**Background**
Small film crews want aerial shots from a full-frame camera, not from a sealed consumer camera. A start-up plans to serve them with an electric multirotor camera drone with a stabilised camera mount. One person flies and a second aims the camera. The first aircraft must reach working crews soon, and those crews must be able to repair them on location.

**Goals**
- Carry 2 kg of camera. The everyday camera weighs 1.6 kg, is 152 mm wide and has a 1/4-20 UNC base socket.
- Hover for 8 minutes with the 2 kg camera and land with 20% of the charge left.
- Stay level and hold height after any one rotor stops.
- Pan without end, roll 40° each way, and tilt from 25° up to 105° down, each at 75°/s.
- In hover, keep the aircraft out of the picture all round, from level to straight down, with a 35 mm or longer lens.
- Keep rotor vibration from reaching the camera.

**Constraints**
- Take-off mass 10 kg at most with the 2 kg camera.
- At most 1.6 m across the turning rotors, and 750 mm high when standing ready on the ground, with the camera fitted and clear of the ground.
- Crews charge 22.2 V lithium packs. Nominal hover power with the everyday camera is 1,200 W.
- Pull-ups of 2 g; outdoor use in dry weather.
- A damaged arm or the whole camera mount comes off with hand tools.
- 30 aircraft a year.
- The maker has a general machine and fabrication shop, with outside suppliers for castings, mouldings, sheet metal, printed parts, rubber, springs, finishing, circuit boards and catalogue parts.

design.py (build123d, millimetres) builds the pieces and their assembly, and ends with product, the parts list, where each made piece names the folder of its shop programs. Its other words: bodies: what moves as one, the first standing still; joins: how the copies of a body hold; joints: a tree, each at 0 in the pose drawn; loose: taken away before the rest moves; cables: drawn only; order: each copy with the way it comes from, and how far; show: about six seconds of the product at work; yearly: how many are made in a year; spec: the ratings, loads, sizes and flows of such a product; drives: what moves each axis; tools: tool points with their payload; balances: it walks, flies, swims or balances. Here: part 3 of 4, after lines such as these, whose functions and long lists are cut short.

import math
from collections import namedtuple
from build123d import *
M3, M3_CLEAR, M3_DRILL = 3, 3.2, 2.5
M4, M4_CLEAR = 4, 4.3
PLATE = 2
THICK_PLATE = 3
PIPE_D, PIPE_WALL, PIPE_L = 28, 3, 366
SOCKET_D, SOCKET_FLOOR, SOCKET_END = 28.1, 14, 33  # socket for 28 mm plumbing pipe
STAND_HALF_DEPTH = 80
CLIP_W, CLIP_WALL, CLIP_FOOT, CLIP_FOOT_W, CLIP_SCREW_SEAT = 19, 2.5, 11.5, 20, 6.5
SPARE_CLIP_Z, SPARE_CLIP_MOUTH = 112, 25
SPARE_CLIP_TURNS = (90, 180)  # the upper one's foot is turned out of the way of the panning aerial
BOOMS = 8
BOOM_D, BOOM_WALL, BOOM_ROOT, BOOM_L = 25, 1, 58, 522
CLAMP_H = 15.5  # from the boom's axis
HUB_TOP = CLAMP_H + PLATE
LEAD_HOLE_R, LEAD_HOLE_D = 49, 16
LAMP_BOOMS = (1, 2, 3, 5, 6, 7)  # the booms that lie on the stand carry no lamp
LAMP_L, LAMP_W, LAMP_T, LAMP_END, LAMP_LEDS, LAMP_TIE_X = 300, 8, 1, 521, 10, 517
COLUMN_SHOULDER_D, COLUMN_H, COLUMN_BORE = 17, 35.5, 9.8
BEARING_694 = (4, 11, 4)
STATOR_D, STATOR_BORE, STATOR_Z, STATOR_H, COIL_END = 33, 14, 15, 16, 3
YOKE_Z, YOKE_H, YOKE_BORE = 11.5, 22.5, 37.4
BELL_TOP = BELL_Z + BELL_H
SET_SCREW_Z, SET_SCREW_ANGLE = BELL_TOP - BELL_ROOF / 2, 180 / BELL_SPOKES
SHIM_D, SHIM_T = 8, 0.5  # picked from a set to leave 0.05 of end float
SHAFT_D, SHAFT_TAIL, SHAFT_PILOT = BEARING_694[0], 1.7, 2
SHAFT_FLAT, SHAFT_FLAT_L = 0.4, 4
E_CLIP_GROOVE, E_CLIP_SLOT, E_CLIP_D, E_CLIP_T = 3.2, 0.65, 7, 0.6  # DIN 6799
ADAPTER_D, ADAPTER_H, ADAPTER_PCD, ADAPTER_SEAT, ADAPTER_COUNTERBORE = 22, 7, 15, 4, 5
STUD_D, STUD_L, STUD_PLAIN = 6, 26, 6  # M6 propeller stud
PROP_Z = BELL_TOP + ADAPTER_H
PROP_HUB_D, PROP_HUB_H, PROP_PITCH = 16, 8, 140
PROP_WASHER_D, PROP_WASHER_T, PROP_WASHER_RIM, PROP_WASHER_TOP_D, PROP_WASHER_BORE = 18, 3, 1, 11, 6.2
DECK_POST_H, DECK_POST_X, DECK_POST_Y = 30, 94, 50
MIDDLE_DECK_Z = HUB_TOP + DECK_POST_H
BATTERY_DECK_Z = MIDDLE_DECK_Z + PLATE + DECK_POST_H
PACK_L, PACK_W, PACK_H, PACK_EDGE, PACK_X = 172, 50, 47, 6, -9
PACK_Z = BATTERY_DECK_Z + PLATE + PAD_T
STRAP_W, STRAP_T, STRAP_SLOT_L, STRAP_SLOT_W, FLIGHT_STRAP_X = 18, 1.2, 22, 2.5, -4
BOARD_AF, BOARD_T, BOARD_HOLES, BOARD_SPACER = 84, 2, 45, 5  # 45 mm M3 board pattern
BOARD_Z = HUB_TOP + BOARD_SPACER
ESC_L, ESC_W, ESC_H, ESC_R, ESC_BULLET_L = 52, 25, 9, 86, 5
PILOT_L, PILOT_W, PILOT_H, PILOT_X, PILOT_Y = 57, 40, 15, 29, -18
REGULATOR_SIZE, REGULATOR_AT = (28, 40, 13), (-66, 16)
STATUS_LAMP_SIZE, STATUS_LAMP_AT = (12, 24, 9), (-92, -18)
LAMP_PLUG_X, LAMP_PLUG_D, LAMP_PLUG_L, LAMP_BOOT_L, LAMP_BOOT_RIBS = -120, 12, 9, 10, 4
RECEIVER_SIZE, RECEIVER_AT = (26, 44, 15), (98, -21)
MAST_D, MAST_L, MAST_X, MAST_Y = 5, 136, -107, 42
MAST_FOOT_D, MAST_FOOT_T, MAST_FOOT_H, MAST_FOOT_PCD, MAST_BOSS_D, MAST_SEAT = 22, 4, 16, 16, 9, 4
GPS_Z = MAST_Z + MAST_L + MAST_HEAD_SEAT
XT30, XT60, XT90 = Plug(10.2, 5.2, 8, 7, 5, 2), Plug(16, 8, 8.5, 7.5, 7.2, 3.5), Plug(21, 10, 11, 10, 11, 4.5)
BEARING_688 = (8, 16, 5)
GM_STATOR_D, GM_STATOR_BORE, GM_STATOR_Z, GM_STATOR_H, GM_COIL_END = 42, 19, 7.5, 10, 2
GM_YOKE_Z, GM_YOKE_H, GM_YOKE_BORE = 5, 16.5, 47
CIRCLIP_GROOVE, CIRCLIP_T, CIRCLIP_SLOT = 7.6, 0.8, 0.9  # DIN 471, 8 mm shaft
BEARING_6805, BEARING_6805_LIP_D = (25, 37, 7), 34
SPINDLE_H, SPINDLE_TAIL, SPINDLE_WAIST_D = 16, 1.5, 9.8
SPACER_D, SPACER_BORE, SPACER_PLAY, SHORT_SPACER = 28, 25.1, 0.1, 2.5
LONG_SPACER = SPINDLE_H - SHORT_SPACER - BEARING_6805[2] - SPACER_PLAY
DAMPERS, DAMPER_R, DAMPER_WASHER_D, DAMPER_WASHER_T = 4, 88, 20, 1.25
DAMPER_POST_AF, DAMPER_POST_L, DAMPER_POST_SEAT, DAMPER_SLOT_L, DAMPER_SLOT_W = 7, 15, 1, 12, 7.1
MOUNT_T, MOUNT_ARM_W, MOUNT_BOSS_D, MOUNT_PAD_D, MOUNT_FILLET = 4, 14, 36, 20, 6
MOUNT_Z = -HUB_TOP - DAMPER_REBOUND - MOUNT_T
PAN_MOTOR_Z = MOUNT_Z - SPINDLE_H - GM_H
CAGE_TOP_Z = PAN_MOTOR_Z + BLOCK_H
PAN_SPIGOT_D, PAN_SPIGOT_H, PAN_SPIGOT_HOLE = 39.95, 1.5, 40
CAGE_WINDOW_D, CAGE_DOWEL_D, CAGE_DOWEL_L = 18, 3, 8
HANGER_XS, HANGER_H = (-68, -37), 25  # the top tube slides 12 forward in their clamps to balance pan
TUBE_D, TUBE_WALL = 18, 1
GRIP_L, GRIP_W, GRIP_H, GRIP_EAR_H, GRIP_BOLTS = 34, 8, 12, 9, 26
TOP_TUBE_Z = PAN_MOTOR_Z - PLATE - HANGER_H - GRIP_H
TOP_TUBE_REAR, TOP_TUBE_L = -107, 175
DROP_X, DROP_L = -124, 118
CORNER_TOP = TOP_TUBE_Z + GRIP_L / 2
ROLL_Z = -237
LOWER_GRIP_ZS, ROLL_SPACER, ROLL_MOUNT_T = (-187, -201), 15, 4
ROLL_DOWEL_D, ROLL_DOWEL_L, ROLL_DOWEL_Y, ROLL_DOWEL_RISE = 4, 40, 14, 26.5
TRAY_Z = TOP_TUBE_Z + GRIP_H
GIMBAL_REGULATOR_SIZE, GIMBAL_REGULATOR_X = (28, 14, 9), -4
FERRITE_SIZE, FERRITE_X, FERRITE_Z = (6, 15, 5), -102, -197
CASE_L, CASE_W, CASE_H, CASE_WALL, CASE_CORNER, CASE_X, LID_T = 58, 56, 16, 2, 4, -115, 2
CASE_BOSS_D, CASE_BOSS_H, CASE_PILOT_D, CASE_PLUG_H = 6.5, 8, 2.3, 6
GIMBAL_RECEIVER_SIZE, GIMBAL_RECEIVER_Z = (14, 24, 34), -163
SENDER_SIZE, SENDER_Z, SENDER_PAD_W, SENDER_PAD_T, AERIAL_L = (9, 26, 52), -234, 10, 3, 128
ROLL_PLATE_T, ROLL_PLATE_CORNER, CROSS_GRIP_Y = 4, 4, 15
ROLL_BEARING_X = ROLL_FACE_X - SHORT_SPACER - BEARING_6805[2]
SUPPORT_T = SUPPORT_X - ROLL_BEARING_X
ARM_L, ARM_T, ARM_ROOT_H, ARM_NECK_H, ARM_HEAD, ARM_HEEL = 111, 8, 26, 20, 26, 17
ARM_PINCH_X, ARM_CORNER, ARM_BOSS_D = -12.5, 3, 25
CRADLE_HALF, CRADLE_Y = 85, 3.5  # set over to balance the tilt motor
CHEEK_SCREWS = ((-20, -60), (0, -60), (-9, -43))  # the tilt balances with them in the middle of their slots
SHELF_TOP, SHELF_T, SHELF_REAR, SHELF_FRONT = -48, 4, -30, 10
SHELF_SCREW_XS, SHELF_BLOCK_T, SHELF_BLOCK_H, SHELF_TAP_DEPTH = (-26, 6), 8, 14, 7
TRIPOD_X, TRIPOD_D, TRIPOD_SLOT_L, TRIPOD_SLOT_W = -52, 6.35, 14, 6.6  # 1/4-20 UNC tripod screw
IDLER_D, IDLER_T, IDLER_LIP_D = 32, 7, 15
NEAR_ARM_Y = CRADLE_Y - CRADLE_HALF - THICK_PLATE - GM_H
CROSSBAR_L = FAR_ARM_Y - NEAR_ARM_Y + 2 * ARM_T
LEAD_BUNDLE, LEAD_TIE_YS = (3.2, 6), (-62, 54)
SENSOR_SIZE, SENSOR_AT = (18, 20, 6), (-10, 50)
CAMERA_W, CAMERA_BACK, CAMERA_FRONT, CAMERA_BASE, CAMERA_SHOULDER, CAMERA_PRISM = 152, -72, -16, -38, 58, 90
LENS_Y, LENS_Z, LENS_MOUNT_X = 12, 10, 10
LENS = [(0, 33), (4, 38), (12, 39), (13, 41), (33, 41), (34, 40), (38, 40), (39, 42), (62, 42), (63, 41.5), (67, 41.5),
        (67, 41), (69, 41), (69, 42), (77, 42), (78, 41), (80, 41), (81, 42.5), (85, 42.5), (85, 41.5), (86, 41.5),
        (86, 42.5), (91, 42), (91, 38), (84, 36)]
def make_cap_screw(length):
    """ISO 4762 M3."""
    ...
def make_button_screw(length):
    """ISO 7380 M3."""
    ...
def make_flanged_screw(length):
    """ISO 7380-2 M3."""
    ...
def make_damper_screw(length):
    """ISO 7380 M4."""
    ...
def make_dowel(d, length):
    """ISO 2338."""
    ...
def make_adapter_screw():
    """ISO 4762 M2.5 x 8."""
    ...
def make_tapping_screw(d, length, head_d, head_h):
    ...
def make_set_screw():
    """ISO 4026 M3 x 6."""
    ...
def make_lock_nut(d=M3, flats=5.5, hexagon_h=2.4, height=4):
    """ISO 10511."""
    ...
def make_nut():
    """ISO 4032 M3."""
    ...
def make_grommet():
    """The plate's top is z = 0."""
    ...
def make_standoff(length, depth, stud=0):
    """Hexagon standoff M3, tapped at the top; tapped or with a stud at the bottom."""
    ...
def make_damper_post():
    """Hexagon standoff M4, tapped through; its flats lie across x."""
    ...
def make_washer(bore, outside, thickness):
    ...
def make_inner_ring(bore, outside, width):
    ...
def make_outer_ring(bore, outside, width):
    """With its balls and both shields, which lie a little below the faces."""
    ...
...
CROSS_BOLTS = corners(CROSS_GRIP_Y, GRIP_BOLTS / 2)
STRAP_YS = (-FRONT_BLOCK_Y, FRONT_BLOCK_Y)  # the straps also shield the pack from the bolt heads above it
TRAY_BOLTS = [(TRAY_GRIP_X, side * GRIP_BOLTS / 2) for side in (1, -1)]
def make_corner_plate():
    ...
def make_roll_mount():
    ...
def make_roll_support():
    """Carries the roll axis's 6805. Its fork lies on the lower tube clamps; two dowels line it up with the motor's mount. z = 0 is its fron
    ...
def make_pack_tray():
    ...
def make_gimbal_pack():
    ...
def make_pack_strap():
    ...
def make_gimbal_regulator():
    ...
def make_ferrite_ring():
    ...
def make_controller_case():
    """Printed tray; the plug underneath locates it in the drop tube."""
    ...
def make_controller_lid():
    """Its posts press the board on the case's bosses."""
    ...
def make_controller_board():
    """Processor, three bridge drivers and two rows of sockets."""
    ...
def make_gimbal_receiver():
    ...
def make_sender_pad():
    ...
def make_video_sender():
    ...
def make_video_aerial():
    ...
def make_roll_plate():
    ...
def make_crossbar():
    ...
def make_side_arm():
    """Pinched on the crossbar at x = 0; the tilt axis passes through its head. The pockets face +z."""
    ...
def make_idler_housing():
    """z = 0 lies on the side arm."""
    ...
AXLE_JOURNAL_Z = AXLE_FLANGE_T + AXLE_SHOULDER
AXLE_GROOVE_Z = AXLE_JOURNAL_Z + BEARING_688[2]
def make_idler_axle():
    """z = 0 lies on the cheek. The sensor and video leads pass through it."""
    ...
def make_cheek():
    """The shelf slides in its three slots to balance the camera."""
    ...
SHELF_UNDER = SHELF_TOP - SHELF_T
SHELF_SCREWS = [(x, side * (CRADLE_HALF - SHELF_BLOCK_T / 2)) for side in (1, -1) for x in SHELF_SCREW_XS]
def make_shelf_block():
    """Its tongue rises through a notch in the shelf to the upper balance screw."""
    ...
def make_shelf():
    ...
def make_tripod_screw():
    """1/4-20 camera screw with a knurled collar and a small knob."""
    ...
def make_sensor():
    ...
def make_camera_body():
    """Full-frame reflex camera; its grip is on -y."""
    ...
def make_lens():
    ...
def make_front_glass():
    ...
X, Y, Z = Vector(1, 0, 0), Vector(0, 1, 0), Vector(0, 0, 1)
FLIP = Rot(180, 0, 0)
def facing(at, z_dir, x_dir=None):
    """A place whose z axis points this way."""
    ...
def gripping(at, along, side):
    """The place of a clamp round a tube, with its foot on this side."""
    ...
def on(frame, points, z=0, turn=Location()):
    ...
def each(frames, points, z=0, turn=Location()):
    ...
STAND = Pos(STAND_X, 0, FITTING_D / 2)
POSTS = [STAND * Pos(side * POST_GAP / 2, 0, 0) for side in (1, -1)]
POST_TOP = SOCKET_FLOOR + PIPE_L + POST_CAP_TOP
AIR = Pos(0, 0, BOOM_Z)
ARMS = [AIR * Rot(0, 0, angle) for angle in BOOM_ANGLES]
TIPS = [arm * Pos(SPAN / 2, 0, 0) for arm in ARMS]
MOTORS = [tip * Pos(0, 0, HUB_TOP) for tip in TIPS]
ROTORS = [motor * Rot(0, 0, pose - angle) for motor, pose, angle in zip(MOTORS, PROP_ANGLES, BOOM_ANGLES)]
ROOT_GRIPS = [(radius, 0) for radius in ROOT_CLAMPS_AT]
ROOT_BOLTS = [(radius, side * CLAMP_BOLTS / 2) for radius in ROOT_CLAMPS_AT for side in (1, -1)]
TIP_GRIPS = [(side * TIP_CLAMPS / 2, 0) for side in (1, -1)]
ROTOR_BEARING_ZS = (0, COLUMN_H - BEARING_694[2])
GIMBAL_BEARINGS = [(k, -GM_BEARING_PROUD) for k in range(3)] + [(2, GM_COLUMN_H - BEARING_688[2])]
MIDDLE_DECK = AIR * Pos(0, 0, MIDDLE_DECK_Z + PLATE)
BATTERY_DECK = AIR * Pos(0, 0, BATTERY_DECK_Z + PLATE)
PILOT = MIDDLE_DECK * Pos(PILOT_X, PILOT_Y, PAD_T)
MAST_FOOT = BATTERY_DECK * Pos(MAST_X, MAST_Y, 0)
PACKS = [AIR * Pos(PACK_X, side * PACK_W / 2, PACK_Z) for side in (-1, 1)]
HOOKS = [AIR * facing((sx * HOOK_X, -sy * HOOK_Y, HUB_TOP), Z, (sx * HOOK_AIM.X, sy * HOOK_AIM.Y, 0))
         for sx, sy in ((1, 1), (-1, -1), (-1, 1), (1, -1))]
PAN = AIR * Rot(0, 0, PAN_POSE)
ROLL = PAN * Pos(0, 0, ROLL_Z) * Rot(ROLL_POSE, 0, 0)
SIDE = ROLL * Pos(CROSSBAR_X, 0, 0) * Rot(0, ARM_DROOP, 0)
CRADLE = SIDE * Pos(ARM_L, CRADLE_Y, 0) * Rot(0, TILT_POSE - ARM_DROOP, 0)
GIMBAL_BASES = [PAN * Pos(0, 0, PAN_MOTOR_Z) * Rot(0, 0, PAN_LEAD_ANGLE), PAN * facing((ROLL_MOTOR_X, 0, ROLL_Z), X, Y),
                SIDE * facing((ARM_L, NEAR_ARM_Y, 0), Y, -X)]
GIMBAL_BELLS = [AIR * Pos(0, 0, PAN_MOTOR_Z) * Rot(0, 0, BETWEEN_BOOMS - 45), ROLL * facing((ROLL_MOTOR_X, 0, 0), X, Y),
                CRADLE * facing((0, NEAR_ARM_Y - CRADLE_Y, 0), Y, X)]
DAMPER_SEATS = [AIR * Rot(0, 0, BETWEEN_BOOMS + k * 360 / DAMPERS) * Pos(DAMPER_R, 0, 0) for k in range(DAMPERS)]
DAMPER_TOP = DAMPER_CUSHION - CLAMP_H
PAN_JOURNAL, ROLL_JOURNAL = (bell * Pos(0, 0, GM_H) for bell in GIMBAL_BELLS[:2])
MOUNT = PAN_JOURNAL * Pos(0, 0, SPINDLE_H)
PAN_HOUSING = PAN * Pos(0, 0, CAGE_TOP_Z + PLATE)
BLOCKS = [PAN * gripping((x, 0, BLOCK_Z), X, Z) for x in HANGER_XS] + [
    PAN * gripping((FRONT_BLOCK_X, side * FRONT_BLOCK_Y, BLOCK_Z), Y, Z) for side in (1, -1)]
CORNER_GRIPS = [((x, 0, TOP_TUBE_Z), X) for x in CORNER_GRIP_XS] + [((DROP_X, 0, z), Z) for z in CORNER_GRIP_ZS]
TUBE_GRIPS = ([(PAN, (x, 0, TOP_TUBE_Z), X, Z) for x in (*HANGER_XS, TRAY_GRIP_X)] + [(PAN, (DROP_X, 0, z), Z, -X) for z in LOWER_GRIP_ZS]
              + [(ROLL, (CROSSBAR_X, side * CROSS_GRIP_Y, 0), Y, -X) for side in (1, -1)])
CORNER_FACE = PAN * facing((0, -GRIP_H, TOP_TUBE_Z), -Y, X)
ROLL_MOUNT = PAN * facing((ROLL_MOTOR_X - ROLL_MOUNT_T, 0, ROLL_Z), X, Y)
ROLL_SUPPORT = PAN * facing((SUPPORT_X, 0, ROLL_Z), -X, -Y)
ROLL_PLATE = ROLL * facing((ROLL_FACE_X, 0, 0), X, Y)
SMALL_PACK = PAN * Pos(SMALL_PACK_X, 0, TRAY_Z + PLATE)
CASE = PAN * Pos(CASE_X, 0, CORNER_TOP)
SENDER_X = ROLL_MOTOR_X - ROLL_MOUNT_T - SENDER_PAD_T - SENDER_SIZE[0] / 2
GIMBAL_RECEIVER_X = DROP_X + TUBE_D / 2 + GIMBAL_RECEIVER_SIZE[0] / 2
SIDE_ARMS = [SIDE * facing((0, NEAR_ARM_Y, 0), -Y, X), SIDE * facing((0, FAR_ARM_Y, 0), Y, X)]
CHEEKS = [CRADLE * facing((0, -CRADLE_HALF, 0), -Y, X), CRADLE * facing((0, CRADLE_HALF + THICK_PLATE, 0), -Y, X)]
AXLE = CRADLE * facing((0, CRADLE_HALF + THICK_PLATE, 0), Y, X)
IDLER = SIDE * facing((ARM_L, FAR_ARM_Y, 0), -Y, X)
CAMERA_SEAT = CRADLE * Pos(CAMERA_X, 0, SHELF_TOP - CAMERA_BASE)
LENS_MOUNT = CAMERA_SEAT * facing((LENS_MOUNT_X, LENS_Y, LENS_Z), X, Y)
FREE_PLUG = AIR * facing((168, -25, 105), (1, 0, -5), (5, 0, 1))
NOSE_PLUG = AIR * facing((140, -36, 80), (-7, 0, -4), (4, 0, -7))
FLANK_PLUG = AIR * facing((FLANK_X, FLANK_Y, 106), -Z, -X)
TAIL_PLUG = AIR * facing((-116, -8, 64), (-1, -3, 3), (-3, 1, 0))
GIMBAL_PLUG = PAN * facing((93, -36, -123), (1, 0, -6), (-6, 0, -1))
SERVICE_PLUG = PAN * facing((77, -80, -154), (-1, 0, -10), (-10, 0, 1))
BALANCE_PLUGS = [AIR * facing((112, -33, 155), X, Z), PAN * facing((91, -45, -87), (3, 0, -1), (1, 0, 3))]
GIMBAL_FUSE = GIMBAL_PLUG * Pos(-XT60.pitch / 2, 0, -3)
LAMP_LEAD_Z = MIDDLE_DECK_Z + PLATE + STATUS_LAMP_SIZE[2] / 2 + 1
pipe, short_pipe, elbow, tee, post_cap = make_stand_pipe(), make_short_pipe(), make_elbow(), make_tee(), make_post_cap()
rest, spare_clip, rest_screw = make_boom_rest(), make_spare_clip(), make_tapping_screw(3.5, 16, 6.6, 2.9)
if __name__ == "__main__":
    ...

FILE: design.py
    boom, boom_clamp, motor_plate, lamp, lamp_tie = make_boom(), make_boom_clamp(), make_motor_plate(), make_lamp_strip(), make_lamp_tie()
    cap_screw = {length: make_cap_screw(length) for length in (25, 40, 50)}
    button = {length: make_button_screw(length) for length in (6, 8, 10, 12, 14, 25, 30, 35)}
    nut, prop_nut, prop_washer = make_lock_nut(), make_lock_nut(STUD_D, 10, 5.2, 7), make_prop_washer()
    base, yoke, bell, shaft, adapter = make_motor_base(), make_motor_yoke(), make_motor_bell(), make_motor_shaft(), make_prop_adapter()
    core, coils = make_stator_core(STATOR_D, STATOR_BORE, STATOR_H), make_stator_coils(STATOR_D, STATOR_BORE, STATOR_H, COIL_END)
    magnets = make_magnet_ring(STATOR_D, YOKE_BORE, STATOR_H)
    inner_694, outer_694 = make_inner_ring(*BEARING_694), make_outer_ring(*BEARING_694)
    inner_688, outer_688 = make_inner_ring(*BEARING_688), make_outer_ring(*BEARING_688)
    shim, e_clip, set_screw, adapter_screw = make_washer(SHAFT_D, SHIM_D, SHIM_T), make_e_clip(), make_set_screw(), make_adapter_screw()
    left_prop, right_prop = make_propeller(1), make_propeller(-1)
    esc_sleeve, esc_board, pack, hook = make_esc_sleeve(), make_esc_board(), make_flight_pack(), make_lashing_hook()
    lower_post, upper_post = make_standoff(DECK_POST_H, 8), make_standoff(DECK_POST_H, 8, 6)
    hanger, board_spacer, roll_spacer = make_standoff(HANGER_H, 8), make_standoff(BOARD_SPACER, BOARD_SPACER), make_washer(M3_CLEAR, 6, ROLL_SPACER)
    socket_plug, tip_bolt, damper_screw, gimbal_screw = make_socket_plug(XT60), make_flanged_screw(40), make_damper_screw(8), make_damper_screw(10)
    plain_nut, grommet, lead_tie = make_nut(), make_grommet(), make_tube_tie(LEAD_BUNDLE)
    gm_base, gm_yoke, gm_bell, spindle, circlip = make_gimbal_base(), make_gimbal_yoke(), make_gimbal_bell(), make_gimbal_spindle(), make_circlip()
    gm_core = make_stator_core(GM_STATOR_D, GM_STATOR_BORE, GM_STATOR_H)
    gm_coils = make_stator_coils(GM_STATOR_D, GM_STATOR_BORE, GM_STATOR_H, GM_COIL_END)
    gm_magnets = make_magnet_ring(GM_STATOR_D, GM_YOKE_BORE, GM_STATOR_H)
    damper, block, grip, corner_grip = make_damper(), make_cage_block(), make_tube_clamp(), make_corner_clamp()
    corner_plate, side_arm, cheek, shelf_block = make_corner_plate(), make_side_arm(), make_cheek(), make_shelf_block()
    lid_screw, pack_strap = make_tapping_screw(2.9, 16, 5.5, 2.4), make_pack_strap()
    damper_post, damper_washer = make_damper_post(), make_washer(M4_CLEAR, DAMPER_WASHER_D, DAMPER_WASHER_T)
    inner_6805, outer_6805 = make_inner_ring(*BEARING_6805), make_outer_ring(*BEARING_6805)
    short_spacer, long_spacer = make_bearing_spacer(SHORT_SPACER), make_bearing_spacer(LONG_SPACER)
    cage_dowel, roll_dowel = make_dowel(CAGE_DOWEL_D, CAGE_DOWEL_L), make_dowel(ROLL_DOWEL_D, ROLL_DOWEL_L)

    assembly = Compound(children=[
        *[post * Pos(0, 0, SOCKET_FLOOR) * pipe for post in POSTS],  # Stand post
        *[STAND * facing((-PIPE_L / 2, side * STAND_HALF_DEPTH, 0), X) * pipe for side in (1, -1)],  # Stand rail
        *[post * facing(Y * side * SOCKET_FLOOR, Y * side) * short_pipe for post in POSTS for side in (1, -1)],  # Short pipe
        *[post * Pos(0, side * STAND_HALF_DEPTH, 0) * facing((0, 0, 0), Z * end * side, X * -end) * elbow
          for post, end in zip(POSTS, (1, -1)) for side in (1, -1)],  # Elbow
        *[post * tee for post in POSTS],  # Tee
        *[post * Pos(0, 0, POST_TOP) * post_cap for post in POSTS],  # Post cap
        *[post * Pos(0, 0, POST_TOP + CLIP_FOOT + BOOM_D / 2) * rest for post in POSTS],  # Boom rest
        *[post * Pos(0, 0, POST_TOP + CLIP_SCREW_SEAT) * rest_screw for post in POSTS],  # Rest screw
        *[POSTS[0] * Pos(0, 0, SPARE_CLIP_Z + dz) * Rot(0, 0, turn) * spare_clip for dz, turn in zip((CLIP_W + 0.5, 0), SPARE_CLIP_TURNS)],  # Spare clip

        AIR * Pos(0, 0, -HUB_TOP) * make_lower_hub_plate(),  # Lower hub plate-1
        AIR * Pos(0, 0, CLAMP_H) * make_upper_hub_plate(),  # Upper hub plate-1

        *[arm * Pos(LEAD_HOLE_R, 0, HUB_TOP) * grommet for arm in ARMS],  # Grommet
        *[arm * facing((BOOM_ROOT, 0, 0), X, Y) * boom for arm in ARMS],  # Boom
        *[place * boom_clamp for place in each(ARMS, ROOT_GRIPS)],  # Root clamp
        *[place * cap_screw[40] for place in each(ARMS, ROOT_BOLTS, -HUB_TOP, FLIP)],  # Root bolt
        *[place * nut for place in each(ARMS, ROOT_BOLTS, HUB_TOP)],  # Root nut
        *[place * boom_clamp for place in each(TIPS, TIP_GRIPS, 0, Rot(0, 0, 180))],  # Tip clamp
        *[tip * Pos(0, 0, CLAMP_H) * motor_plate for tip in TIPS],  # Motor plate
        *[place * tip_bolt for place in each(TIPS, TIP_BOLTS, -CLAMP_H, FLIP)],  # Tip bolt
        *[place * nut for place in each(TIPS, TIP_BOLTS, HUB_TOP)],  # Tip nut
        *[ARMS[k] * Pos(LAMP_END, 0, 0) * lamp for k in LAMP_BOOMS],  # Lamp strip
        *[ARMS[k] * facing((LAMP_TIE_X, 0, 0), X, -Z) * lamp_tie for k in LAMP_BOOMS],  # Lamp tie

        *[motor * base for motor in MOTORS],  # Motor base
        *[place * button[6] for place in each(MOTORS, BASE_SCREWS, -PLATE, FLIP)],  # Motor screw
        *[motor * Pos(0, 0, STATOR_Z) * core for motor in MOTORS],  # Motor stator core
        *[motor * Pos(0, 0, STATOR_Z) * coils for motor in MOTORS],  # Motor winding
        *[motor * Pos(0, 0, z) * outer_694 for motor in MOTORS for z in ROTOR_BEARING_ZS],  # Motor bearing outer ring
        *[rotor * Pos(0, 0, z) * inner_694 for rotor in ROTORS for z in ROTOR_BEARING_ZS],  # Motor bearing inner ring
        *[rotor * Pos(0, 0, YOKE_Z) * yoke for rotor in ROTORS],  # Motor yoke
        *[rotor * Pos(0, 0, STATOR_Z) * magnets for rotor in ROTORS],  # Motor magnet ring
        *[rotor * bell for rotor in ROTORS],  # Motor bell cap
        *[rotor * Rot(0, 0, SET_SCREW_ANGLE) * shaft for rotor in ROTORS],  # Motor shaft
        *[rotor * Rot(0, 0, SET_SCREW_ANGLE) * facing((SHAFT_D / 2 - SHAFT_FLAT + 6, 0, SET_SCREW_Z), X) * set_screw for rotor in ROTORS],  # Set screw
        *[rotor * Pos(0, 0, COLUMN_H) * shim for rotor in ROTORS],  # Shim
        *[rotor * Pos(0, 0, -E_CLIP_T) * e_clip for rotor in ROTORS],  # E-clip
        *[rotor * Pos(0, 0, BELL_TOP) * adapter for rotor in ROTORS],  # Propeller adapter
        *[place * adapter_screw for place in each(ROTORS, ADAPTER_SCREWS, BELL_TOP + ADAPTER_SEAT)],  # Adapter screw
        *[rotor * Pos(0, 0, PROP_Z) * left_prop for rotor in ROTORS[0::2]],  # Anticlockwise propeller
        *[rotor * Pos(0, 0, PROP_Z) * right_prop for rotor in ROTORS[1::2]],  # Clockwise propeller
        *[rotor * Pos(0, 0, PROP_Z + PROP_HUB_H) * prop_washer for rotor in ROTORS],  # Propeller washer
        *[rotor * Pos(0, 0, PROP_Z + PROP_HUB_H + PROP_WASHER_T) * prop_nut for rotor in ROTORS],  # Propeller nut

        *[arm * Pos(ESC_R, 0, HUB_TOP) * esc_sleeve for arm in ARMS],  # Speed controller sleeve
        *[arm * Pos(ESC_R, 0, HUB_TOP) * esc_board for arm in ARMS],  # Speed controller board
        AIR * Pos(0, 0, BOARD_Z) * make_power_board(),  # Power board-1
        *[place * board_spacer for place in on(AIR, BOARD_POSTS, HUB_TOP)],  # Board spacer
        *[place * button[14] for place in on(AIR, BOARD_POSTS, CLAMP_H, FLIP)],  # Board screw
        *[place * nut for place in on(AIR, BOARD_POSTS, BOARD_Z + BOARD_T)],  # Board nut
        *[place * lower_post for place in on(AIR, DECK_POSTS, HUB_TOP)],  # Lower deck post
        *[place * button[8] for place in on(AIR, DECK_POSTS, CLAMP_H, FLIP)],  # Post screw
        AIR * Pos(0, 0, MIDDLE_DECK_Z) * make_middle_deck(),  # Middle deck-1
        *[place * upper_post for place in on(MIDDLE_DECK, DECK_POSTS)],  # Upper deck post
        AIR * Pos(0, 0, BATTERY_DECK_Z) * make_battery_deck(),  # Battery deck-1
        *[place * button[8] for place in on(BATTERY_DECK, DECK_POSTS)],  # Deck screw
        MIDDLE_DECK * Pos(PILOT_X, PILOT_Y, 0) * make_pilot_pad(),  # Flight controller pad-1
        PILOT * make_pilot_case(),  # Flight controller case-1
        PILOT * make_pilot_board(),  # Flight controller board-1
        MIDDLE_DECK * Pos(*REGULATOR_AT, 0) * make_regulator(),  # Regulator-1
        MIDDLE_DECK * Pos(*STATUS_LAMP_AT, 0) * make_status_lamp(),  # Status lamp-1
        AIR * facing((LAMP_PLUG_X, STATUS_LAMP_AT[1], LAMP_LEAD_Z), -X) * make_lamp_plug(),  # Booted plug-1
        BATTERY_DECK * Pos(*RECEIVER_AT, 0) * make_receiver(),  # Receiver-1
        MAST_FOOT * make_mast_foot(),  # Mast foot-1
        *[place * button[6] for place in on(MAST_FOOT, MAST_SCREWS, -PLATE, FLIP)],  # Mast screw
        MAST_FOOT * Pos(0, 0, MAST_SEAT) * make_mast(),  # Mast-1
        AIR * Pos(MAST_X, MAST_Y, GPS_Z) * FLIP * make_mast_head(),  # Mast head-1
        AIR * Pos(MAST_X, MAST_Y, GPS_Z) * make_gps_puck(),  # GPS puck-1
        BATTERY_DECK * Pos(PACK_X, 0, 0) * make_pack_pad(),  # Pack pad-1
        *[place * pack for place in PACKS],  # Flight pack
        AIR * Pos(FLIGHT_STRAP_X, 0, PACK_Z) * make_flight_strap(),  # Flight strap-1
        AIR * make_lashing_cord(1),  # Under cord-1
        AIR * make_lashing_cord(-1),  # Over cord-1
        *[place * hook for place in HOOKS],  # Cord hook
        FREE_PLUG * make_socket_plug(XT90),  # Pack plug-1
        NOSE_PLUG * make_pin_plug(XT90),  # Nose plug-1
        NOSE_PLUG * make_plug_sleeve(XT90),  # Nose plug sleeve-1
        FLANK_PLUG * make_plugged_pair(XT90),  # Flank plug pair-1
        TAIL_PLUG * make_socket_plug(XT30),  # Outlet plug-1
        SERVICE_PLUG * socket_plug,  # Socket plug-1
        GIMBAL_PLUG * make_plugged_pair(XT60),  # Plugged pair-1
        BALANCE_PLUGS[0] * make_balance_plug(6),  # Balance plug-1
        BALANCE_PLUGS[1] * make_balance_plug(3),  # Small balance plug-1
        GIMBAL_FUSE * make_small_fuse(),  # Gimbal fuse-1

        *[place * gm_base for place in GIMBAL_BASES],  # Gimbal motor base
        *[place * Pos(0, 0, GM_STATOR_Z) * gm_core for place in GIMBAL_BASES],  # Gimbal stator core
        *[place * Pos(0, 0, GM_STATOR_Z) * gm_coils for place in GIMBAL_BASES],  # Gimbal winding
        *[GIMBAL_BASES[k] * Pos(0, 0, z) * outer_688 for k, z in GIMBAL_BEARINGS],  # Gimbal bearing outer ring
        *[GIMBAL_BELLS[k] * Pos(0, 0, z) * inner_688 for k, z in GIMBAL_BEARINGS],  # Gimbal bearing inner ring
        *[place * Pos(0, 0, GM_YOKE_Z) * gm_yoke for place in GIMBAL_BELLS],  # Gimbal yoke
        *[place * Pos(0, 0, GM_STATOR_Z) * gm_magnets for place in GIMBAL_BELLS],  # Gimbal magnet ring
        *[place * gm_bell for place in GIMBAL_BELLS],  # Gimbal bell cap
        *[place * spindle for place in GIMBAL_BELLS[:2]],  # Gimbal spindle
        *[place * short_spacer for place in (PAN_JOURNAL, ROLL_JOURNAL * Pos(0, 0, SPINDLE_H - SHORT_SPACER))],  # Short bearing spacer
        *[place * long_spacer for place in (PAN_JOURNAL * Pos(0, 0, SHORT_SPACER + BEARING_6805[2]), ROLL_JOURNAL * Pos(0, 0, SPACER_PLAY))],  # Long bearing spacer
        GIMBAL_BELLS[2] * make_gimbal_shaft(),  # Gimbal shaft-1
        *[place * circlip for place in (GIMBAL_BELLS[2] * Pos(0, 0, GM_GROOVE_Z - CIRCLIP_T), AXLE * Pos(0, 0, AXLE_GROOVE_Z))],  # Circlip

        *[seat * Pos(0, 0, -CLAMP_H) * damper for seat in DAMPER_SEATS],  # Damper
        *[seat * Pos(0, 0, DAMPER_TOP - DAMPER_POST_L) * Rot(0, 0, 90) * damper_post for seat in DAMPER_SEATS],  # Damper post
        *[seat * Pos(0, 0, DAMPER_TOP) * damper_washer for seat in DAMPER_SEATS],  # Damper washer
        *[seat * Pos(0, 0, DAMPER_TOP + DAMPER_WASHER_T) * damper_screw for seat in DAMPER_SEATS],  # Damper screw
        MOUNT * make_mount_plate(),  # Mount plate-1
        *[seat * Pos(0, 0, MOUNT_Z) * FLIP * gimbal_screw for seat in DAMPER_SEATS],  # Gimbal screw
        *[place * cap_screw[25] for place in on(MOUNT, BELL_SCREWS, MOUNT_T)],  # Mount plate screw
        PAN_JOURNAL * Pos(0, 0, SHORT_SPACER) * inner_6805,  # Pan bearing inner ring-1
        PAN_HOUSING * Pos(0, 0, -PAN_SPIGOT_H) * outer_6805,  # Pan bearing outer ring-1
        PAN_HOUSING * make_pan_housing(),  # Pan bearing housing-1
        *[place * button[8] for place in on(PAN_HOUSING, HOUSING_SCREWS, -PLATE, FLIP)],  # Housing screw
        PAN * Pos(0, 0, CAGE_TOP_Z) * make_upper_cage_plate(),  # Upper cage plate-1
        PAN * Pos(0, 0, PAN_MOTOR_Z - PLATE) * make_lower_cage_plate(),  # Lower cage plate-1
        *[place * button[6] for place in on(GIMBAL_BASES[0], BASE_SCREWS, -PLATE, FLIP)],  # Pan motor screw
        *[place * block for place in BLOCKS],  # Cage block
        *[place * cage_dowel for z in (PAN_MOTOR_Z - PLATE, CAGE_TOP_Z + PLATE - CAGE_DOWEL_L) for place in on(PAN, CAGE_DOWELS, z)],  # Cage dowel
        *[place * button[35] for place in on(PAN, HANGERS, CAGE_TOP_Z + PLATE) + on(PAN, FRONT_BOLTS, PAN_MOTOR_Z - PLATE, FLIP)],  # Cage bolt
        *[place * plain_nut for place in on(PAN, FRONT_BOLTS, CAGE_TOP_Z + PLATE)],  # Cage nut
        *[place * hanger for place in on(PAN, HANGERS, TRAY_Z)],  # Hanger
        *[place * cap_screw[25] for place in on(PAN, HANGERS, TOP_TUBE_Z - GRIP_EAR_H, FLIP)],  # Hanger screw
        PAN * facing((TOP_TUBE_REAR, 0, TOP_TUBE_Z), X, Y) * make_top_tube(),  # Top tube-1
        PAN * Pos(DROP_X, 0, CORNER_TOP - DROP_L) * make_drop_tube(),  # Drop tube-1
        *[frame * gripping(at, along, side) * grip for frame, at, along, side in TUBE_GRIPS],  # Tube clamp
        *[PAN * gripping(at, along, Y) * corner_grip for at, along in CORNER_GRIPS],  # Corner clamp
        *[CORNER_FACE * Pos(0, 0, z) * corner_plate for z in (-2 * GRIP_H - PLATE, 0)],  # Corner plate
        *[place * button[35] for place in on(CORNER_FACE, CORNER_BOLTS, PLATE)],  # Corner bolt
        *[place * nut for place in on(CORNER_FACE, CORNER_BOLTS, -2 * GRIP_H - PLATE, FLIP)],  # Corner nut
        PAN * Pos(0, 0, TRAY_Z) * make_pack_tray(),  # Pack tray-1
        *[place * button[30] for place in on(PAN, TRAY_BOLTS, TRAY_Z + PLATE)],  # Tray bolt
        *[place * nut for place in on(PAN, TRAY_BOLTS, TOP_TUBE_Z - GRIP_EAR_H, FLIP)],  # Tray nut
        SMALL_PACK * make_gimbal_pack(),  # Gimbal pack-1
        *[SMALL_PACK * Pos(0, y, 0) * Rot(0, 0, 90) * pack_strap for y in STRAP_YS],  # Pack strap
        PAN * Pos(GIMBAL_REGULATOR_X, 0, TOP_TUBE_Z + TUBE_D / 2) * make_gimbal_regulator(),  # Gimbal regulator-1
        PAN * facing((GIMBAL_REGULATOR_X, 0, TOP_TUBE_Z), X, Z) * make_tube_tie(GIMBAL_REGULATOR_SIZE[:0:-1]),  # Regulator tie-1
        PAN * facing((FERRITE_X, 0, FERRITE_Z), Y) * make_ferrite_ring(),  # Ferrite ring-1
        CASE * make_controller_case(),  # Controller case-1
        CASE * Pos(0, 0, CASE_BOSS_H) * make_controller_board(),  # Gimbal controller board-1
        CASE * Pos(0, 0, CASE_H) * make_controller_lid(),  # Controller lid-1
        *[place * lid_screw for place in on(CASE, BOARD_POSTS, CASE_H + LID_T)],  # Lid screw
        PAN * Pos(GIMBAL_RECEIVER_X, 0, GIMBAL_RECEIVER_Z) * make_gimbal_receiver(),  # Gimbal receiver-1
        PAN * Pos(DROP_X, 0, GIMBAL_RECEIVER_Z) * make_tube_tie(GIMBAL_RECEIVER_SIZE[:2]),  # Receiver tie-1
        ROLL_MOUNT * make_roll_mount(),  # Roll motor mount-1
        *[place * button[8] for place in on(ROLL_MOUNT, BASE_SCREWS, 0, FLIP)],  # Roll motor screw
        *[place * roll_spacer for place in on(ROLL_MOUNT, ROLL_MOUNT_BOLTS, ROLL_MOUNT_T)],  # Roll spacer
        *[place * cap_screw[50] for place in on(ROLL_MOUNT, ROLL_MOUNT_BOLTS, 0, FLIP)],  # Roll mount bolt
        *[place * nut for place in on(ROLL_SUPPORT, ROLL_MOUNT_BOLTS, 0, FLIP)],  # Roll mount nut
        ROLL_SUPPORT * make_roll_support(),  # Roll support-1
        *[place * roll_dowel for place in on(ROLL_MOUNT, ROLL_DOWELS)],  # Roll dowel
        ROLL_SUPPORT * Pos(0, 0, SUPPORT_T - BEARING_6805[2]) * outer_6805,  # Roll bearing outer ring-1
        ROLL_MOUNT * Pos(0, SENDER_Z - ROLL_Z, -SENDER_PAD_T) * make_sender_pad(),  # Sender pad-1
        PAN * Pos(SENDER_X, 0, SENDER_Z) * make_video_sender(),  # Video sender-1
        PAN * Pos(SENDER_X, 0, SENDER_Z - SENDER_SIZE[2] / 2) * make_video_aerial(),  # Video aerial-1

        ROLL * facing((ROLL_BEARING_X, 0, 0), X, Y) * inner_6805,  # Roll bearing inner ring-1
        ROLL_PLATE * make_roll_plate(),  # Roll plate-1
        *[place * button[25] for place in on(ROLL_PLATE, BELL_SCREWS, ROLL_PLATE_T)],  # Roll plate screw
        *[place * button[25] for place in on(ROLL_PLATE, CROSS_BOLTS, ROLL_PLATE_T + GRIP_H + GRIP_EAR_H)],  # Crossbar screw
        SIDE * facing((0, NEAR_ARM_Y - ARM_T, 0), Y, X) * make_crossbar(),  # Crossbar-1
        *[SIDE * facing((0, y, 0), Y, side) * lead_tie for y, side in zip(LEAD_TIE_YS, (X, Z))],  # Lead tie
        *[place * side_arm for place in SIDE_ARMS],  # Side arm
        *[place * facing((ARM_PINCH_X, ARM_ROOT_H / 2, ARM_T / 2), Y) * cap_screw[25] for place in SIDE_ARMS],  # Pinch screw
        *[place * button[12] for place in each([arm * Pos(ARM_L, 0, 0) for arm in SIDE_ARMS], BASE_SCREWS, ARM_T)],  # Arm screw
        IDLER * make_idler_housing(),  # Idler housing-1
        IDLER * Pos(0, 0, IDLER_T - BEARING_688[2]) * outer_688,  # Idler bearing outer ring-1

        AXLE * Pos(0, 0, AXLE_JOURNAL_Z) * inner_688,  # Idler bearing inner ring-1
        AXLE * make_idler_axle(),  # Idler axle-1
        *[place * cheek for place in CHEEKS],  # Cheek
        *[place * button[8] for place in on(CHEEKS[0], BELL_SCREWS, 0, FLIP) + on(CHEEKS[1], BELL_SCREWS, THICK_PLATE)],  # Cheek screw
        *[CRADLE * facing((0, side * (CRADLE_HALF - SHELF_BLOCK_T / 2), 0), -Y, X) * shelf_block for side in (-1, 1)],  # Shelf block
        *[place * button[10] for place in on(CHEEKS[0], CHEEK_SCREWS, THICK_PLATE) + on(CHEEKS[1], CHEEK_SCREWS, 0, FLIP)],  # Balance screw
        CRADLE * Pos(0, 0, SHELF_UNDER) * make_shelf(),  # Shelf-1
        *[place * button[10] for place in on(CRADLE, SHELF_SCREWS, SHELF_TOP)],  # Shelf screw
        CRADLE * Pos(*SENSOR_AT, SHELF_UNDER) * FLIP * make_sensor(),  # Inertial sensor-1
        CAMERA_SEAT * Pos(TRIPOD_X, LENS_Y, CAMERA_BASE - SHELF_T) * FLIP * make_tripod_screw(),  # Tripod screw-1
        CAMERA_SEAT * make_camera_body(),  # Camera body-1
        LENS_MOUNT * make_lens(),  # Camera lens-1
        LENS_MOUNT * Pos(0, 0, LENS[-1][0]) * make_front_glass(),  # Front glass-1
    ])


# ---------------------------------------------------------------- product


def copies(name, count, first=0):
    return [f"{name}-{first + k + 1}" for k in range(count)]


def share(name, k, count=1):
    """The copies that belong to the k-th of several like groups."""
    return copies(name, count, k * count)


def point(frame, at=(0, 0, 0)):
    return [round(v, 3) for v in (frame * Pos(*at)).position]


def way(frame, direction):
    return [round(v, 6) for v in ((frame * Pos(*direction)).position - frame.position).normalized()]


def made(folder, material, finish):
    return {"folder": folder, "material": material, "finish": finish}


def bought(name, material, finish, grams, **more):
    return {"bought": name, "material": material, "finish": finish, "grams": grams, **more}


def thread(start, end, male=False, d=M3, pitch=0.5):
    return {"male": male, "d": d, "pitch": pitch, "from": list(start), "to": list(end)}


def carbon_tube(diameter, wall, length):
    grams = 1.55e-3 * math.pi * (diameter - wall) * wall * length
    return bought(f"roll-wrapped carbon fibre tube {diameter} x {diameter - 2 * wall}, cut to {length:g}", "carbon fibre", CARBON[1], round(grams, 1))


def standard(name, *pieces):
    return {piece: {"bought": name, "finish": "stainless steel"} for piece in pieces}


CARBON = ("phenolic laminate", "#17191c plastic")
NYLON = ("PA6-GF30", "#1d2024 plastic")
BRIGHT = ("aluminium 6061-T6", "aluminium")
BLACK = ("aluminium 6061-T6", "#1d2025 anodised")
PIPE = ("PVC", "white plastic")
FOAM = ("foam", "black foam")
ROTOR_KIT = "frameless brushless outrunner motor kit 3316, 12 slots 14 poles, 400 KV, 24 A"
GIMBAL_KIT = "frameless brushless gimbal motor kit 4210, 12 slots 14 poles, 7.5 ohm, 0.26 N m per A"
ESC = "brushless speed controller 40 A, 6 cells, opto-isolated"
AUTOPILOT = "multirotor flight controller 5 V 2 W with gyros, accelerometers and barometer"
CAMERA = "full-frame reflex camera with 24-105 mm zoom lens and its own cell"
SENDER = "video transmitter 12 V 4 W with whip aerial"
CORD = "elastic cord 4 x 240 with two wire hooks"
NOSE_HALF = "XT90 connector 90 A, pin half with its sleeve"
TIE = "nylon cable tie 2.5 mm, trimmed"
BALL_694 = "ball bearing 694ZZ 4 x 11 x 4"

PIECES = {
    "Stand post": made("stand_pipe", *PIPE),
    "Stand rail": made("stand_pipe", *PIPE),
    "Short pipe": made("short_pipe", *PIPE),
    "Elbow": bought("PVC pipe elbow 28 mm, solvent sockets", *PIPE, 48),
    "Tee": bought("PVC pipe tee 28 mm, solvent sockets", *PIPE, 58),
    "Post cap": bought("PVC pipe end cap 28 mm", *PIPE, 25),
    "Boom rest": made("boom_rest", "PA12", "white plastic"),
    "Spare clip": bought("pipe snap clip 28 mm", "PP", "white plastic", 8),
    "Lower hub plate": made("lower_hub_plate", *CARBON),
    "Upper hub plate": made("upper_hub_plate", *CARBON),
    "Grommet": bought("rubber grommet for a 16 mm hole, 16 x 12, 2 mm panel", "rubber", "black rubber", 1.4),
    "Boom": carbon_tube(BOOM_D, BOOM_WALL, BOOM_L),
    "Root clamp": made("boom_clamp", *NYLON),
    "Tip clamp": made("boom_clamp", *NYLON),
    "Tip bolt": bought("flanged button head screw M3 x 40, flange 6.9", "stainless steel 304", "stainless steel", 2.3,
                       threads=[thread((0, 0, 0), (0, 0, -40), True)]),
    "Motor plate": made("motor_plate", *CARBON),
    "Lamp strip": bought("self-adhesive LED strip 24 V 1.5 W, 8 x 300", "polyimide", "#2a2c2a plastic", 4),
    "Lamp tie": bought(TIE, "PA6", "black plastic", 0.3, flexible=True),
    "Motor base": made("motor_base", *BRIGHT),
    "Motor stator core": bought(ROTOR_KIT, "electrical steel M270-35A", "grey steel", 47),
    "Motor winding": bought(ROTOR_KIT, "copper", "copper", 29),
    "Motor magnet ring": bought(ROTOR_KIT, "neodymium", "nickel", 21),
    "Motor bearing outer ring": bought(BALL_694, "bearing steel 100Cr6", "steel", 1.2),
    "Motor bearing inner ring": bought(BALL_694, "bearing steel 100Cr6", "steel", 0.5),
    "Motor yoke": made("motor_yoke", "mild steel S235", "#34342e paint"),
    "Motor bell cap": made("motor_bell_cap", *BRIGHT),
    "Motor shaft": made("motor_shaft", "stainless steel 420", "stainless steel"),
    "Shim": bought("shim ring 4 x 8 x 0.5, steel, DIN 988", "spring steel", "steel", 0.15),
    "Propeller adapter": made("propeller_adapter", "aluminium 7075-T6", BLACK[1]),
    "Anticlockwise propeller": bought("multirotor propeller 16 x 5.5, anticlockwise", "PA6-GF30", "#a9b4c0 plastic", 33),
    "Clockwise propeller": bought("multirotor propeller 16 x 5.5, clockwise", "PA6-GF30", "#a9b4c0 plastic", 33),
    "Propeller washer": made("propeller_washer", *BLACK),
    "Speed controller sleeve": bought(ESC, "PVC", "#c8566a plastic", 3),
    "Speed controller board": bought(ESC, "FR4", "#1f5c38 plastic", 32),
    "Power board": made("power_board", "FR4", "green"),
    "Board spacer": bought("nylon hexagon spacer M3 x 5, tapped through", "PA6", "black plastic", 0.1,
                           threads=[thread((0, 0, 0), (0, 0, BOARD_SPACER))]),

    "Lower deck post": bought("hexagon standoff M3 x 30, female-female, 5.5 across flats, aluminium", *BLACK, 1.8,
                              threads=[thread((0, 0, 0), (0, 0, 8)), thread((0, 0, DECK_POST_H), (0, 0, DECK_POST_H - 8))]),
    "Upper deck post": bought("male-female hexagon standoff M3 x 30 + 6, 5.5 across flats, aluminium", *BLACK, 2.1,
                              threads=[thread((0, 0, 0), (0, 0, -6), True), thread((0, 0, DECK_POST_H), (0, 0, DECK_POST_H - 8))]),
    "Middle deck": made("middle_deck", *CARBON),
    "Battery deck": made("battery_deck", *CARBON),
    "Flight controller pad": made("flight_controller_pad", *FOAM),
    "Flight controller case": bought(AUTOPILOT, "aluminium 6061-T6", "#9fb0b6 paint", 30),
    "Flight controller board": bought(AUTOPILOT, "FR4", "#1b2a20 plastic", 18),
    "Regulator": bought("switching regulator 26 V to 5 V 3 A with pack voltage sensor and buzzer", "ABS", "#2b2d31 plastic", 28),
    "Status lamp": bought("status lamp module 5 V 1 W", "PC", "#c9ccd2 plastic", 8),
    "Booted plug": bought("in-line signal plug with a moulded boot", "PVC", "#9a9da6 plastic", 2),
    "Receiver": bought("radio control receiver 2.4 GHz, 5 V 0.3 W, with fail-safe", "ABS", "#4c5257 plastic", 15),
    "Mast foot": made("mast_foot", *BRIGHT),
    "Mast": made("mast", "aluminium 7075-T6", BLACK[1]),
    "Mast head": made("mast_head", *BRIGHT),
    "GPS puck": bought("GPS and compass module 5 V 0.5 W", "ABS", "#dfe3e6 plastic", 27),
    "Pack pad": made("pack_pad", *FOAM),
    "Flight pack": bought("lithium polymer battery 6S 22.2 V 6 Ah 35C, with balance lead", "lithium polymer", "#20262e plastic", 850),
    "Flight strap": bought("hook-and-loop battery strap 18 x 350", "fabric", "black fabric", 7),
    "Under cord": bought(CORD, "rubber", "black rubber", 5),
    "Over cord": bought(CORD, "rubber", "black rubber", 5),
    "Cord hook": bought(CORD, "spring steel", "white paint", 2.5),
    "Outlet plug": bought("XT30 connector 30 A, socket half", "PA6", "#e0b530 plastic", 1.2),
    "Socket plug": bought("XT60 connector 60 A, socket half", "PA6", "#e0b530 plastic", 3.5),
    "Plugged pair": bought("XT60 connector pair 60 A, plugged together", "PA6", "#e0b530 plastic", 7),
    "Pack plug": bought("XT90 connector 90 A, socket half", "PA6", "#e0b530 plastic", 7.5),
    "Nose plug": bought(NOSE_HALF, "PA6", "#e0b530 plastic", 7.5),
    "Nose plug sleeve": bought(NOSE_HALF, "PVC", "#33363c plastic", 0.8),
    "Flank plug pair": bought("XT90 connector pair 90 A, plugged together", "PA6", "#e0b530 plastic", 15),
    "Balance plug": bought("JST XH balance plug, 7 poles", "PA6", "white plastic", 0.6),
    "Small balance plug": bought("JST XH balance plug, 4 poles", "PA6", "white plastic", 0.4),
    "Gimbal fuse": bought("axial fuse 7 A 32 V, in line in a sleeve", "PA6", "black plastic", 0.5),
    "Gimbal motor base": made("gimbal_motor_base", *BRIGHT),
    "Gimbal stator core": bought(GIMBAL_KIT, "electrical steel M270-35A", "grey steel", 45),
    "Gimbal winding": bought(GIMBAL_KIT, "copper", "copper", 30),
    "Gimbal magnet ring": bought(GIMBAL_KIT, "neodymium", "nickel", 21),
    "Gimbal yoke": made("gimbal_yoke", "mild steel S235", "nickel"),
    "Gimbal bell cap": made("gimbal_bell_cap", *BRIGHT),
    "Gimbal shaft": made("gimbal_shaft", "stainless steel 420", "stainless steel"),
    "Gimbal spindle": made("gimbal_spindle", "aluminium 7075-T6", "aluminium"),
    "Short bearing spacer": made("short_bearing_spacer", *BRIGHT),
    "Long bearing spacer": made("long_bearing_spacer", *BRIGHT),
    "Circlip": bought("shaft circlip DIN 471 8 x 0.8, groove 7.6 x 0.9", "spring steel", "blackened steel", 0.24, flexible=True),
    # A damper carries 0.9 kg at rest and sinks 0.7 mm; 1.9 kg with the rated camera in a pull-up of 2 g.
    "Damper": bought("hollow anti-vibration grommet for 3 kg in compression, 12 N/mm, 13 mm neck", "silicone", "black rubber", 2.2),
    "Damper post": bought("hexagon standoff M4 x 15, female-female, 7 across flats, brass", "brass C360", "brass", 4.18, threads=[
        thread((0, 0, z), (0, 0, DAMPER_POST_L / 2), d=M4, pitch=0.7) for z in (0, DAMPER_POST_L)]),
    "Damper washer": bought("penny washer M4, 20 x 1.25", "stainless steel 304", "stainless steel", 3),
    "Mount plate": made("mount_plate", *BLACK),
    "Pan bearing housing": made("pan_bearing_housing", *BRIGHT),
    "Upper cage plate": made("upper_cage_plate", *CARBON),
    "Lower cage plate": made("lower_cage_plate", *CARBON),
    "Cage block": made("cage_block", *BLACK),
    "Hanger": bought("brass hexagon pillar M3 x 25, tapped 8 deep at both ends", "brass C360", "brass", 4.6,
                     threads=[thread((0, 0, 0), (0, 0, 8)), thread((0, 0, HANGER_H), (0, 0, HANGER_H - 8))]),
    "Top tube": carbon_tube(TUBE_D, TUBE_WALL, TOP_TUBE_L),
    "Drop tube": carbon_tube(TUBE_D, TUBE_WALL, DROP_L),
    "Tube clamp": made("tube_clamp", *BLACK),
    "Corner clamp": made("corner_clamp", *BLACK),
    "Corner plate": made("corner_plate", *CARBON),
    "Pack tray": made("pack_tray", *CARBON),
    "Gimbal pack": bought("lithium polymer battery 3S 11.1 V 2.65 Ah, with balance lead", "lithium polymer", "#9fd27c plastic", 215),
    "Pack strap": bought("hook-and-loop battery strap 18 x 160", "fabric", "black fabric", 3),
    "Gimbal regulator": bought("switching regulator 12 V to 5 V 1 A", "ABS", "#2b2d31 plastic", 6),
    "Regulator tie": bought(TIE, "PA6", "black plastic", 0.4, flexible=True),
    "Ferrite ring": bought("ferrite ring core 15 x 6 x 5", "ferrite", "#a9a99a paint", 3.5),
    "Controller case": made("controller_case", "PA12", "#2a2c2b plastic"),
    "Controller lid": made("controller_lid", "PA12", "#2a2c2b plastic"),
    "Gimbal controller board": bought("three-axis brushless gimbal controller 12 V, 1.5 A a motor", "FR4", "#1d6f63 plastic", 22),
    "Gimbal receiver": bought("radio control receiver 2.4 GHz, 5 V 0.3 W", "ABS", "#9a9c94 plastic", 10),
    "Receiver tie": bought(TIE, "PA6", "black plastic", 0.4, flexible=True),
    "Roll motor mount": made("roll_motor_mount", *BRIGHT),
    "Roll support": made("roll_support", *BLACK),
    "Roll spacer": bought("aluminium round spacer M3 x 15, plain, outside 6", *BRIGHT, 0.82),
    "Sender pad": made("sender_pad", *FOAM),
    "Video sender": bought(SENDER, "aluminium 6061-T6", "#6d786f paint", 28),
    "Video aerial": bought(SENDER, "TPE", "black plastic", 10),
    "Roll plate": made("roll_plate", *BLACK),
    "Crossbar": carbon_tube(TUBE_D, TUBE_WALL, CROSSBAR_L),
    "Lead tie": bought(TIE, "PA6", "black plastic", 0.3, flexible=True),
    "Side arm": made("side_arm", BLACK[0], "#2f3740 anodised"),
    "Idler housing": made("idler_housing", *BRIGHT),
    "Idler axle": made("idler_axle", "aluminium 7075-T6", "aluminium"),
    "Cheek": made("cheek", CARBON[0], "#4a555e plastic"),
    "Shelf block": made("shelf_block", *BLACK),
    "Shelf": made("shelf", *BLACK),
    "Inertial sensor": bought("inertial sensor module for gimbals 5 V 0.1 W", "ABS", "black plastic", 3),
    "Tripod screw": bought("camera screw 1/4-20 with knurled collar", "stainless steel 304", "stainless steel", 14,
                           threads=[thread((0, 0, 0), (0, 0, -9), True, TRIPOD_D, 1.27)]),
    "Camera body": bought(CAMERA, "magnesium alloy", "#1e232b plastic", 930,
                          threads=[thread((TRIPOD_X, LENS_Y, CAMERA_BASE), (TRIPOD_X, LENS_Y, CAMERA_BASE + 7), False, TRIPOD_D, 1.27)]),
    "Camera lens": bought(CAMERA, "PC", "#181a1f plastic", 640),
    "Front glass": bought(CAMERA, "glass", "clear", 30),
    # Metal threads without a nylon insert are set with thread locker, but for the tripod screw, which is tightened by hand.
    # The bolts of boom clamps take 0.25 N m, those of tube clamps 0.6.
    **standard("BEARING 688", "Gimbal bearing outer ring", "Gimbal bearing inner ring", "Idler bearing outer ring", "Idler bearing inner ring"),
    **standard("BEARING 6805", "Pan bearing outer ring", "Pan bearing inner ring", "Roll bearing outer ring", "Roll bearing inner ring"),
    **standard("ISO2338 3x8", "Cage dowel"),
    **standard("ISO2338 4x40", "Roll dowel"),
    **standard("ISO7380 M4x10", "Gimbal screw"),
    **standard("ISO7380 M4x8", "Damper screw"),
    **standard("ISO4762 M3x50", "Roll mount bolt"),
    **standard("ISO4762 M3x40", "Root bolt"),
    **standard("ISO4762 M3x25", "Hanger screw", "Pinch screw", "Mount plate screw"),
    **standard("ISO4762 M2.5x8", "Adapter screw"),
    **standard("ISO7380 M3x35", "Cage bolt", "Corner bolt"),
    **standard("ISO7380 M3x30", "Tray bolt"),
    **standard("ISO7380 M3x25", "Roll plate screw", "Crossbar screw"),
    **standard("ISO7380 M3x14", "Board screw"),
    **standard("ISO7380 M3x12", "Arm screw"),
    **standard("ISO7380 M3x10", "Balance screw", "Shelf screw"),
    **standard("ISO7380 M3x8", "Post screw", "Deck screw", "Housing screw", "Roll motor screw", "Cheek screw"),
    **standard("ISO7380 M3x6", "Motor screw", "Mast screw", "Pan motor screw"),
    **standard("ISO10511 M3", "Root nut", "Tip nut", "Board nut", "Corner nut", "Tray nut", "Roll mount nut"),
    **standard("ISO4032 M3", "Cage nut"),
    **standard("ISO7040 M6", "Propeller nut"),
    **standard("ISO4026 M3x6", "Set screw"),
    **standard("DIN6799 3.2", "E-clip"),
    **standard("TAPPING 3.5x16", "Rest screw"),
    **standard("TAPPING 2.9x16", "Lid screw"),
}


def propeller(k):
    return f"{('Anticlockwise', 'Clockwise')[k % 2]} propeller-{k // 2 + 1}"


def listed(k=0, **counts):
    """Copies by piece name; an underscore stands for a space."""
    return [copy for name, count in counts.items() for copy in share(name.replace("_", " "), k, count)]


GIMBAL_SHAFTS = [*copies("Gimbal spindle", 2), "Gimbal shaft-1"]


def gimbal_rings(k, ring):
    return [f"Gimbal bearing {ring} ring-{n + 1}" for n, (motor, _) in enumerate(GIMBAL_BEARINGS) if motor == k]


def gimbal_stator(k):
    return listed(k, Gimbal_motor_base=1, Gimbal_stator_core=1, Gimbal_winding=1) + gimbal_rings(k, "outer")


def gimbal_rotor(k):
    keepers = listed(k, Short_bearing_spacer=1, Long_bearing_spacer=1) if k < 2 else copies("Circlip", 2)
    return [*listed(k, Gimbal_yoke=1, Gimbal_magnet_ring=1, Gimbal_bell_cap=1), GIMBAL_SHAFTS[k], *gimbal_rings(k, "inner"), *keepers]


BODIES = {
    "stand": listed(Stand_post=2, Stand_rail=2, Short_pipe=4, Elbow=4, Tee=2, Post_cap=2, Boom_rest=2, Rest_screw=2, Spare_clip=2),
    "airframe": [
        *listed(Lower_hub_plate=1, Upper_hub_plate=1, Lamp_strip=len(LAMP_BOOMS), Power_board=1, Board_spacer=4, Board_screw=4, Board_nut=4,
                Lower_deck_post=4, Post_screw=4, Middle_deck=1, Upper_deck_post=4, Battery_deck=1, Deck_screw=4, Flight_controller_pad=1,
                Flight_controller_case=1, Flight_controller_board=1, Regulator=1, Status_lamp=1, Receiver=1, Mast_foot=1, Mast_screw=3,
                Mast=1, Mast_head=1, GPS_puck=1, Pack_pad=1, Flight_pack=2, Flight_strap=1, Under_cord=1, Over_cord=1, Cord_hook=4,
                Pack_plug=1, Nose_plug=1, Nose_plug_sleeve=1, Flank_plug_pair=1, Outlet_plug=1, Balance_plug=1, Booted_plug=1,
                Damper=DAMPERS, Damper_post=DAMPERS, Damper_washer=DAMPERS, Damper_screw=DAMPERS, Gimbal_screw=DAMPERS, Mount_plate=1,
                Mount_plate_screw=4, Pan_bearing_inner_ring=1, Grommet=BOOMS, Lamp_tie=len(LAMP_BOOMS)),
        *[copy for k in range(BOOMS) for copy in listed(
            k, Boom=1, Root_clamp=2, Root_bolt=4, Root_nut=4, Tip_clamp=2, Motor_plate=1, Tip_bolt=4,
            Tip_nut=4, Motor_base=1, Motor_screw=4, Motor_stator_core=1, Motor_winding=1, Motor_bearing_outer_ring=2,
            Speed_controller_sleeve=1, Speed_controller_board=1)],
        *gimbal_rotor(0)],
    **{f"rotor {k + 1}": [propeller(k), f"E-clip-{k + 1}", *listed(
        k, Motor_bearing_inner_ring=2, Motor_yoke=1, Motor_magnet_ring=1, Motor_bell_cap=1, Motor_shaft=1, Set_screw=1, Shim=1,
        Propeller_adapter=1, Adapter_screw=3, Propeller_washer=1, Propeller_nut=1)] for k in range(BOOMS)},
    "pan link": [
        *gimbal_stator(0), *gimbal_stator(1), "Socket plug-1", "Plugged pair-1", "Small balance plug-1", "Gimbal fuse-1",
        *listed(Pan_bearing_outer_ring=1, Pan_bearing_housing=1, Housing_screw=4, Upper_cage_plate=1, Lower_cage_plate=1, Pan_motor_screw=4,
                Cage_block=4, Cage_bolt=8, Cage_nut=4, Hanger=4, Hanger_screw=4, Top_tube=1, Drop_tube=1, Tube_clamp=5,
                Corner_clamp=4, Corner_plate=2, Corner_bolt=8, Corner_nut=8, Pack_tray=1, Tray_bolt=2, Tray_nut=2, Gimbal_pack=1,
                Pack_strap=2, Controller_case=1, Gimbal_controller_board=1, Controller_lid=1, Lid_screw=4, Gimbal_receiver=1, Receiver_tie=1,
                Roll_motor_mount=1, Roll_motor_screw=4, Roll_spacer=4, Roll_mount_bolt=4, Roll_mount_nut=4, Sender_pad=1, Video_sender=1,
                Video_aerial=1, Gimbal_regulator=1, Regulator_tie=1, Ferrite_ring=1, Cage_dowel=4, Roll_support=1, Roll_dowel=2,
                Roll_bearing_outer_ring=1)],
    "roll link": [
        *gimbal_rotor(1), *gimbal_stator(2), *copies("Tube clamp", 2, 5),
        *listed(Roll_plate=1, Roll_plate_screw=4, Crossbar_screw=4, Crossbar=1, Side_arm=2, Pinch_screw=2, Arm_screw=8, Idler_housing=1,
                Idler_bearing_outer_ring=1, Lead_tie=2, Roll_bearing_inner_ring=1)],
    "cradle": [
        *gimbal_rotor(2),
        *listed(Idler_bearing_inner_ring=1, Idler_axle=1, Cheek=2, Cheek_screw=8, Shelf_block=2, Balance_screw=6, Shelf=1, Shelf_screw=4,
                Inertial_sensor=1, Tripod_screw=1, Camera_body=1, Camera_lens=1, Front_glass=1)],
}


def joined(how, one, *others):
    return [[other, one, how] for other in others]


def motor_joins(k, base, core, yoke, magnets, bell, shaft, outer_rings, inner_rings):
    n = k + 1
    return [*joined("glue", f"{base}-{n}", f"{core}-{n}"), *joined("glue", f"{yoke}-{n}", f"{magnets}-{n}", f"{bell}-{n}"),
            *joined("press", f"{base}-{n}", *outer_rings), *joined("press", shaft, f"{bell}-{n}", *inner_rings)]


JOINS = [
    *[join for k in range(2) for join in [
        *joined("glue", f"Tee-{k + 1}", *listed(k, Stand_post=1, Short_pipe=2)), *joined("glue", f"Stand post-{k + 1}", f"Post cap-{k + 1}"),
        *joined("glue", f"Stand rail-{k + 1}", f"Elbow-{k + 1}", f"Elbow-{k + 3}")]],
    *[[pipe, elbow, "glue"] for pipe, elbow in zip(copies("Short pipe", 4), copies("Elbow", 4))],
    *joined("clamp", "Stand post-1", *copies("Spare clip", 2)),
    *[join for k in range(BOOMS) for join in [
        *joined("clamp", f"Boom-{k + 1}", *listed(k, Root_clamp=2, Tip_clamp=2)),
        *motor_joins(k, "Motor base", "Motor stator core", "Motor yoke", "Motor magnet ring", "Motor bell cap", f"Motor shaft-{k + 1}",
                     share("Motor bearing outer ring", k, 2), share("Motor bearing inner ring", k, 2))]],
    *[[lamp, f"Boom-{k + 1}", "glue"] for lamp, k in zip(copies("Lamp strip", len(LAMP_BOOMS)), LAMP_BOOMS)],
    *[[tie, f"Boom-{k + 1}", "tie"] for tie, k in zip(copies("Lamp tie", len(LAMP_BOOMS)), LAMP_BOOMS)],
    *joined("snap", "Upper hub plate-1", *copies("Grommet", BOOMS)),
    *joined("glue", "Upper hub plate-1", *copies("Speed controller sleeve", BOOMS)),
    *joined("glue", "Middle deck-1", "Flight controller pad-1", "Regulator-1", "Status lamp-1"),
    *joined("glue", "Flight controller pad-1", "Flight controller case-1"),
    *joined("glue", "Battery deck-1", "Receiver-1", "Pack pad-1"),
    *joined("glue", "Mast-1", "Mast foot-1", "Mast head-1"),
    *joined("glue", "Mast head-1", "GPS puck-1"),
    *joined("tie", "Flight strap-1", "Battery deck-1", *copies("Flight pack", 2)),
    *joined("linked", "Upper hub plate-1", *copies("Cord hook", 4)),
    *joined("snap", "Lower hub plate-1", *copies("Damper", DAMPERS)),
    *[join for k in range(3) for join in motor_joins(
        k, "Gimbal motor base", "Gimbal stator core", "Gimbal yoke", "Gimbal magnet ring", "Gimbal bell cap", GIMBAL_SHAFTS[k],
        gimbal_rings(k, "outer"), gimbal_rings(k, "inner"))],
    ["Pan bearing outer ring-1", "Pan bearing housing-1", "press"],
    ["Pan bearing inner ring-1", "Gimbal spindle-1", "press"],
    ["Roll bearing inner ring-1", "Gimbal spindle-2", "press"],
    *joined("press", "Roll support-1", "Roll bearing outer ring-1", *copies("Roll dowel", 2)),
    *[[dowel, f"Cage block-{3 + k % 2}", "press"] for k, dowel in enumerate(copies("Cage dowel", 4))],
    ["Idler bearing outer ring-1", "Idler housing-1", "press"],
    ["Idler bearing inner ring-1", "Idler axle-1", "press"],
    *joined("clamp", "Top tube-1", *listed(Tube_clamp=3, Corner_clamp=2)),
    *joined("clamp", "Drop tube-1", *copies("Tube clamp", 2, 3), *copies("Corner clamp", 2, 2)),
    *joined("clamp", "Crossbar-1", *copies("Tube clamp", 2, 5), *copies("Side arm", 2)),
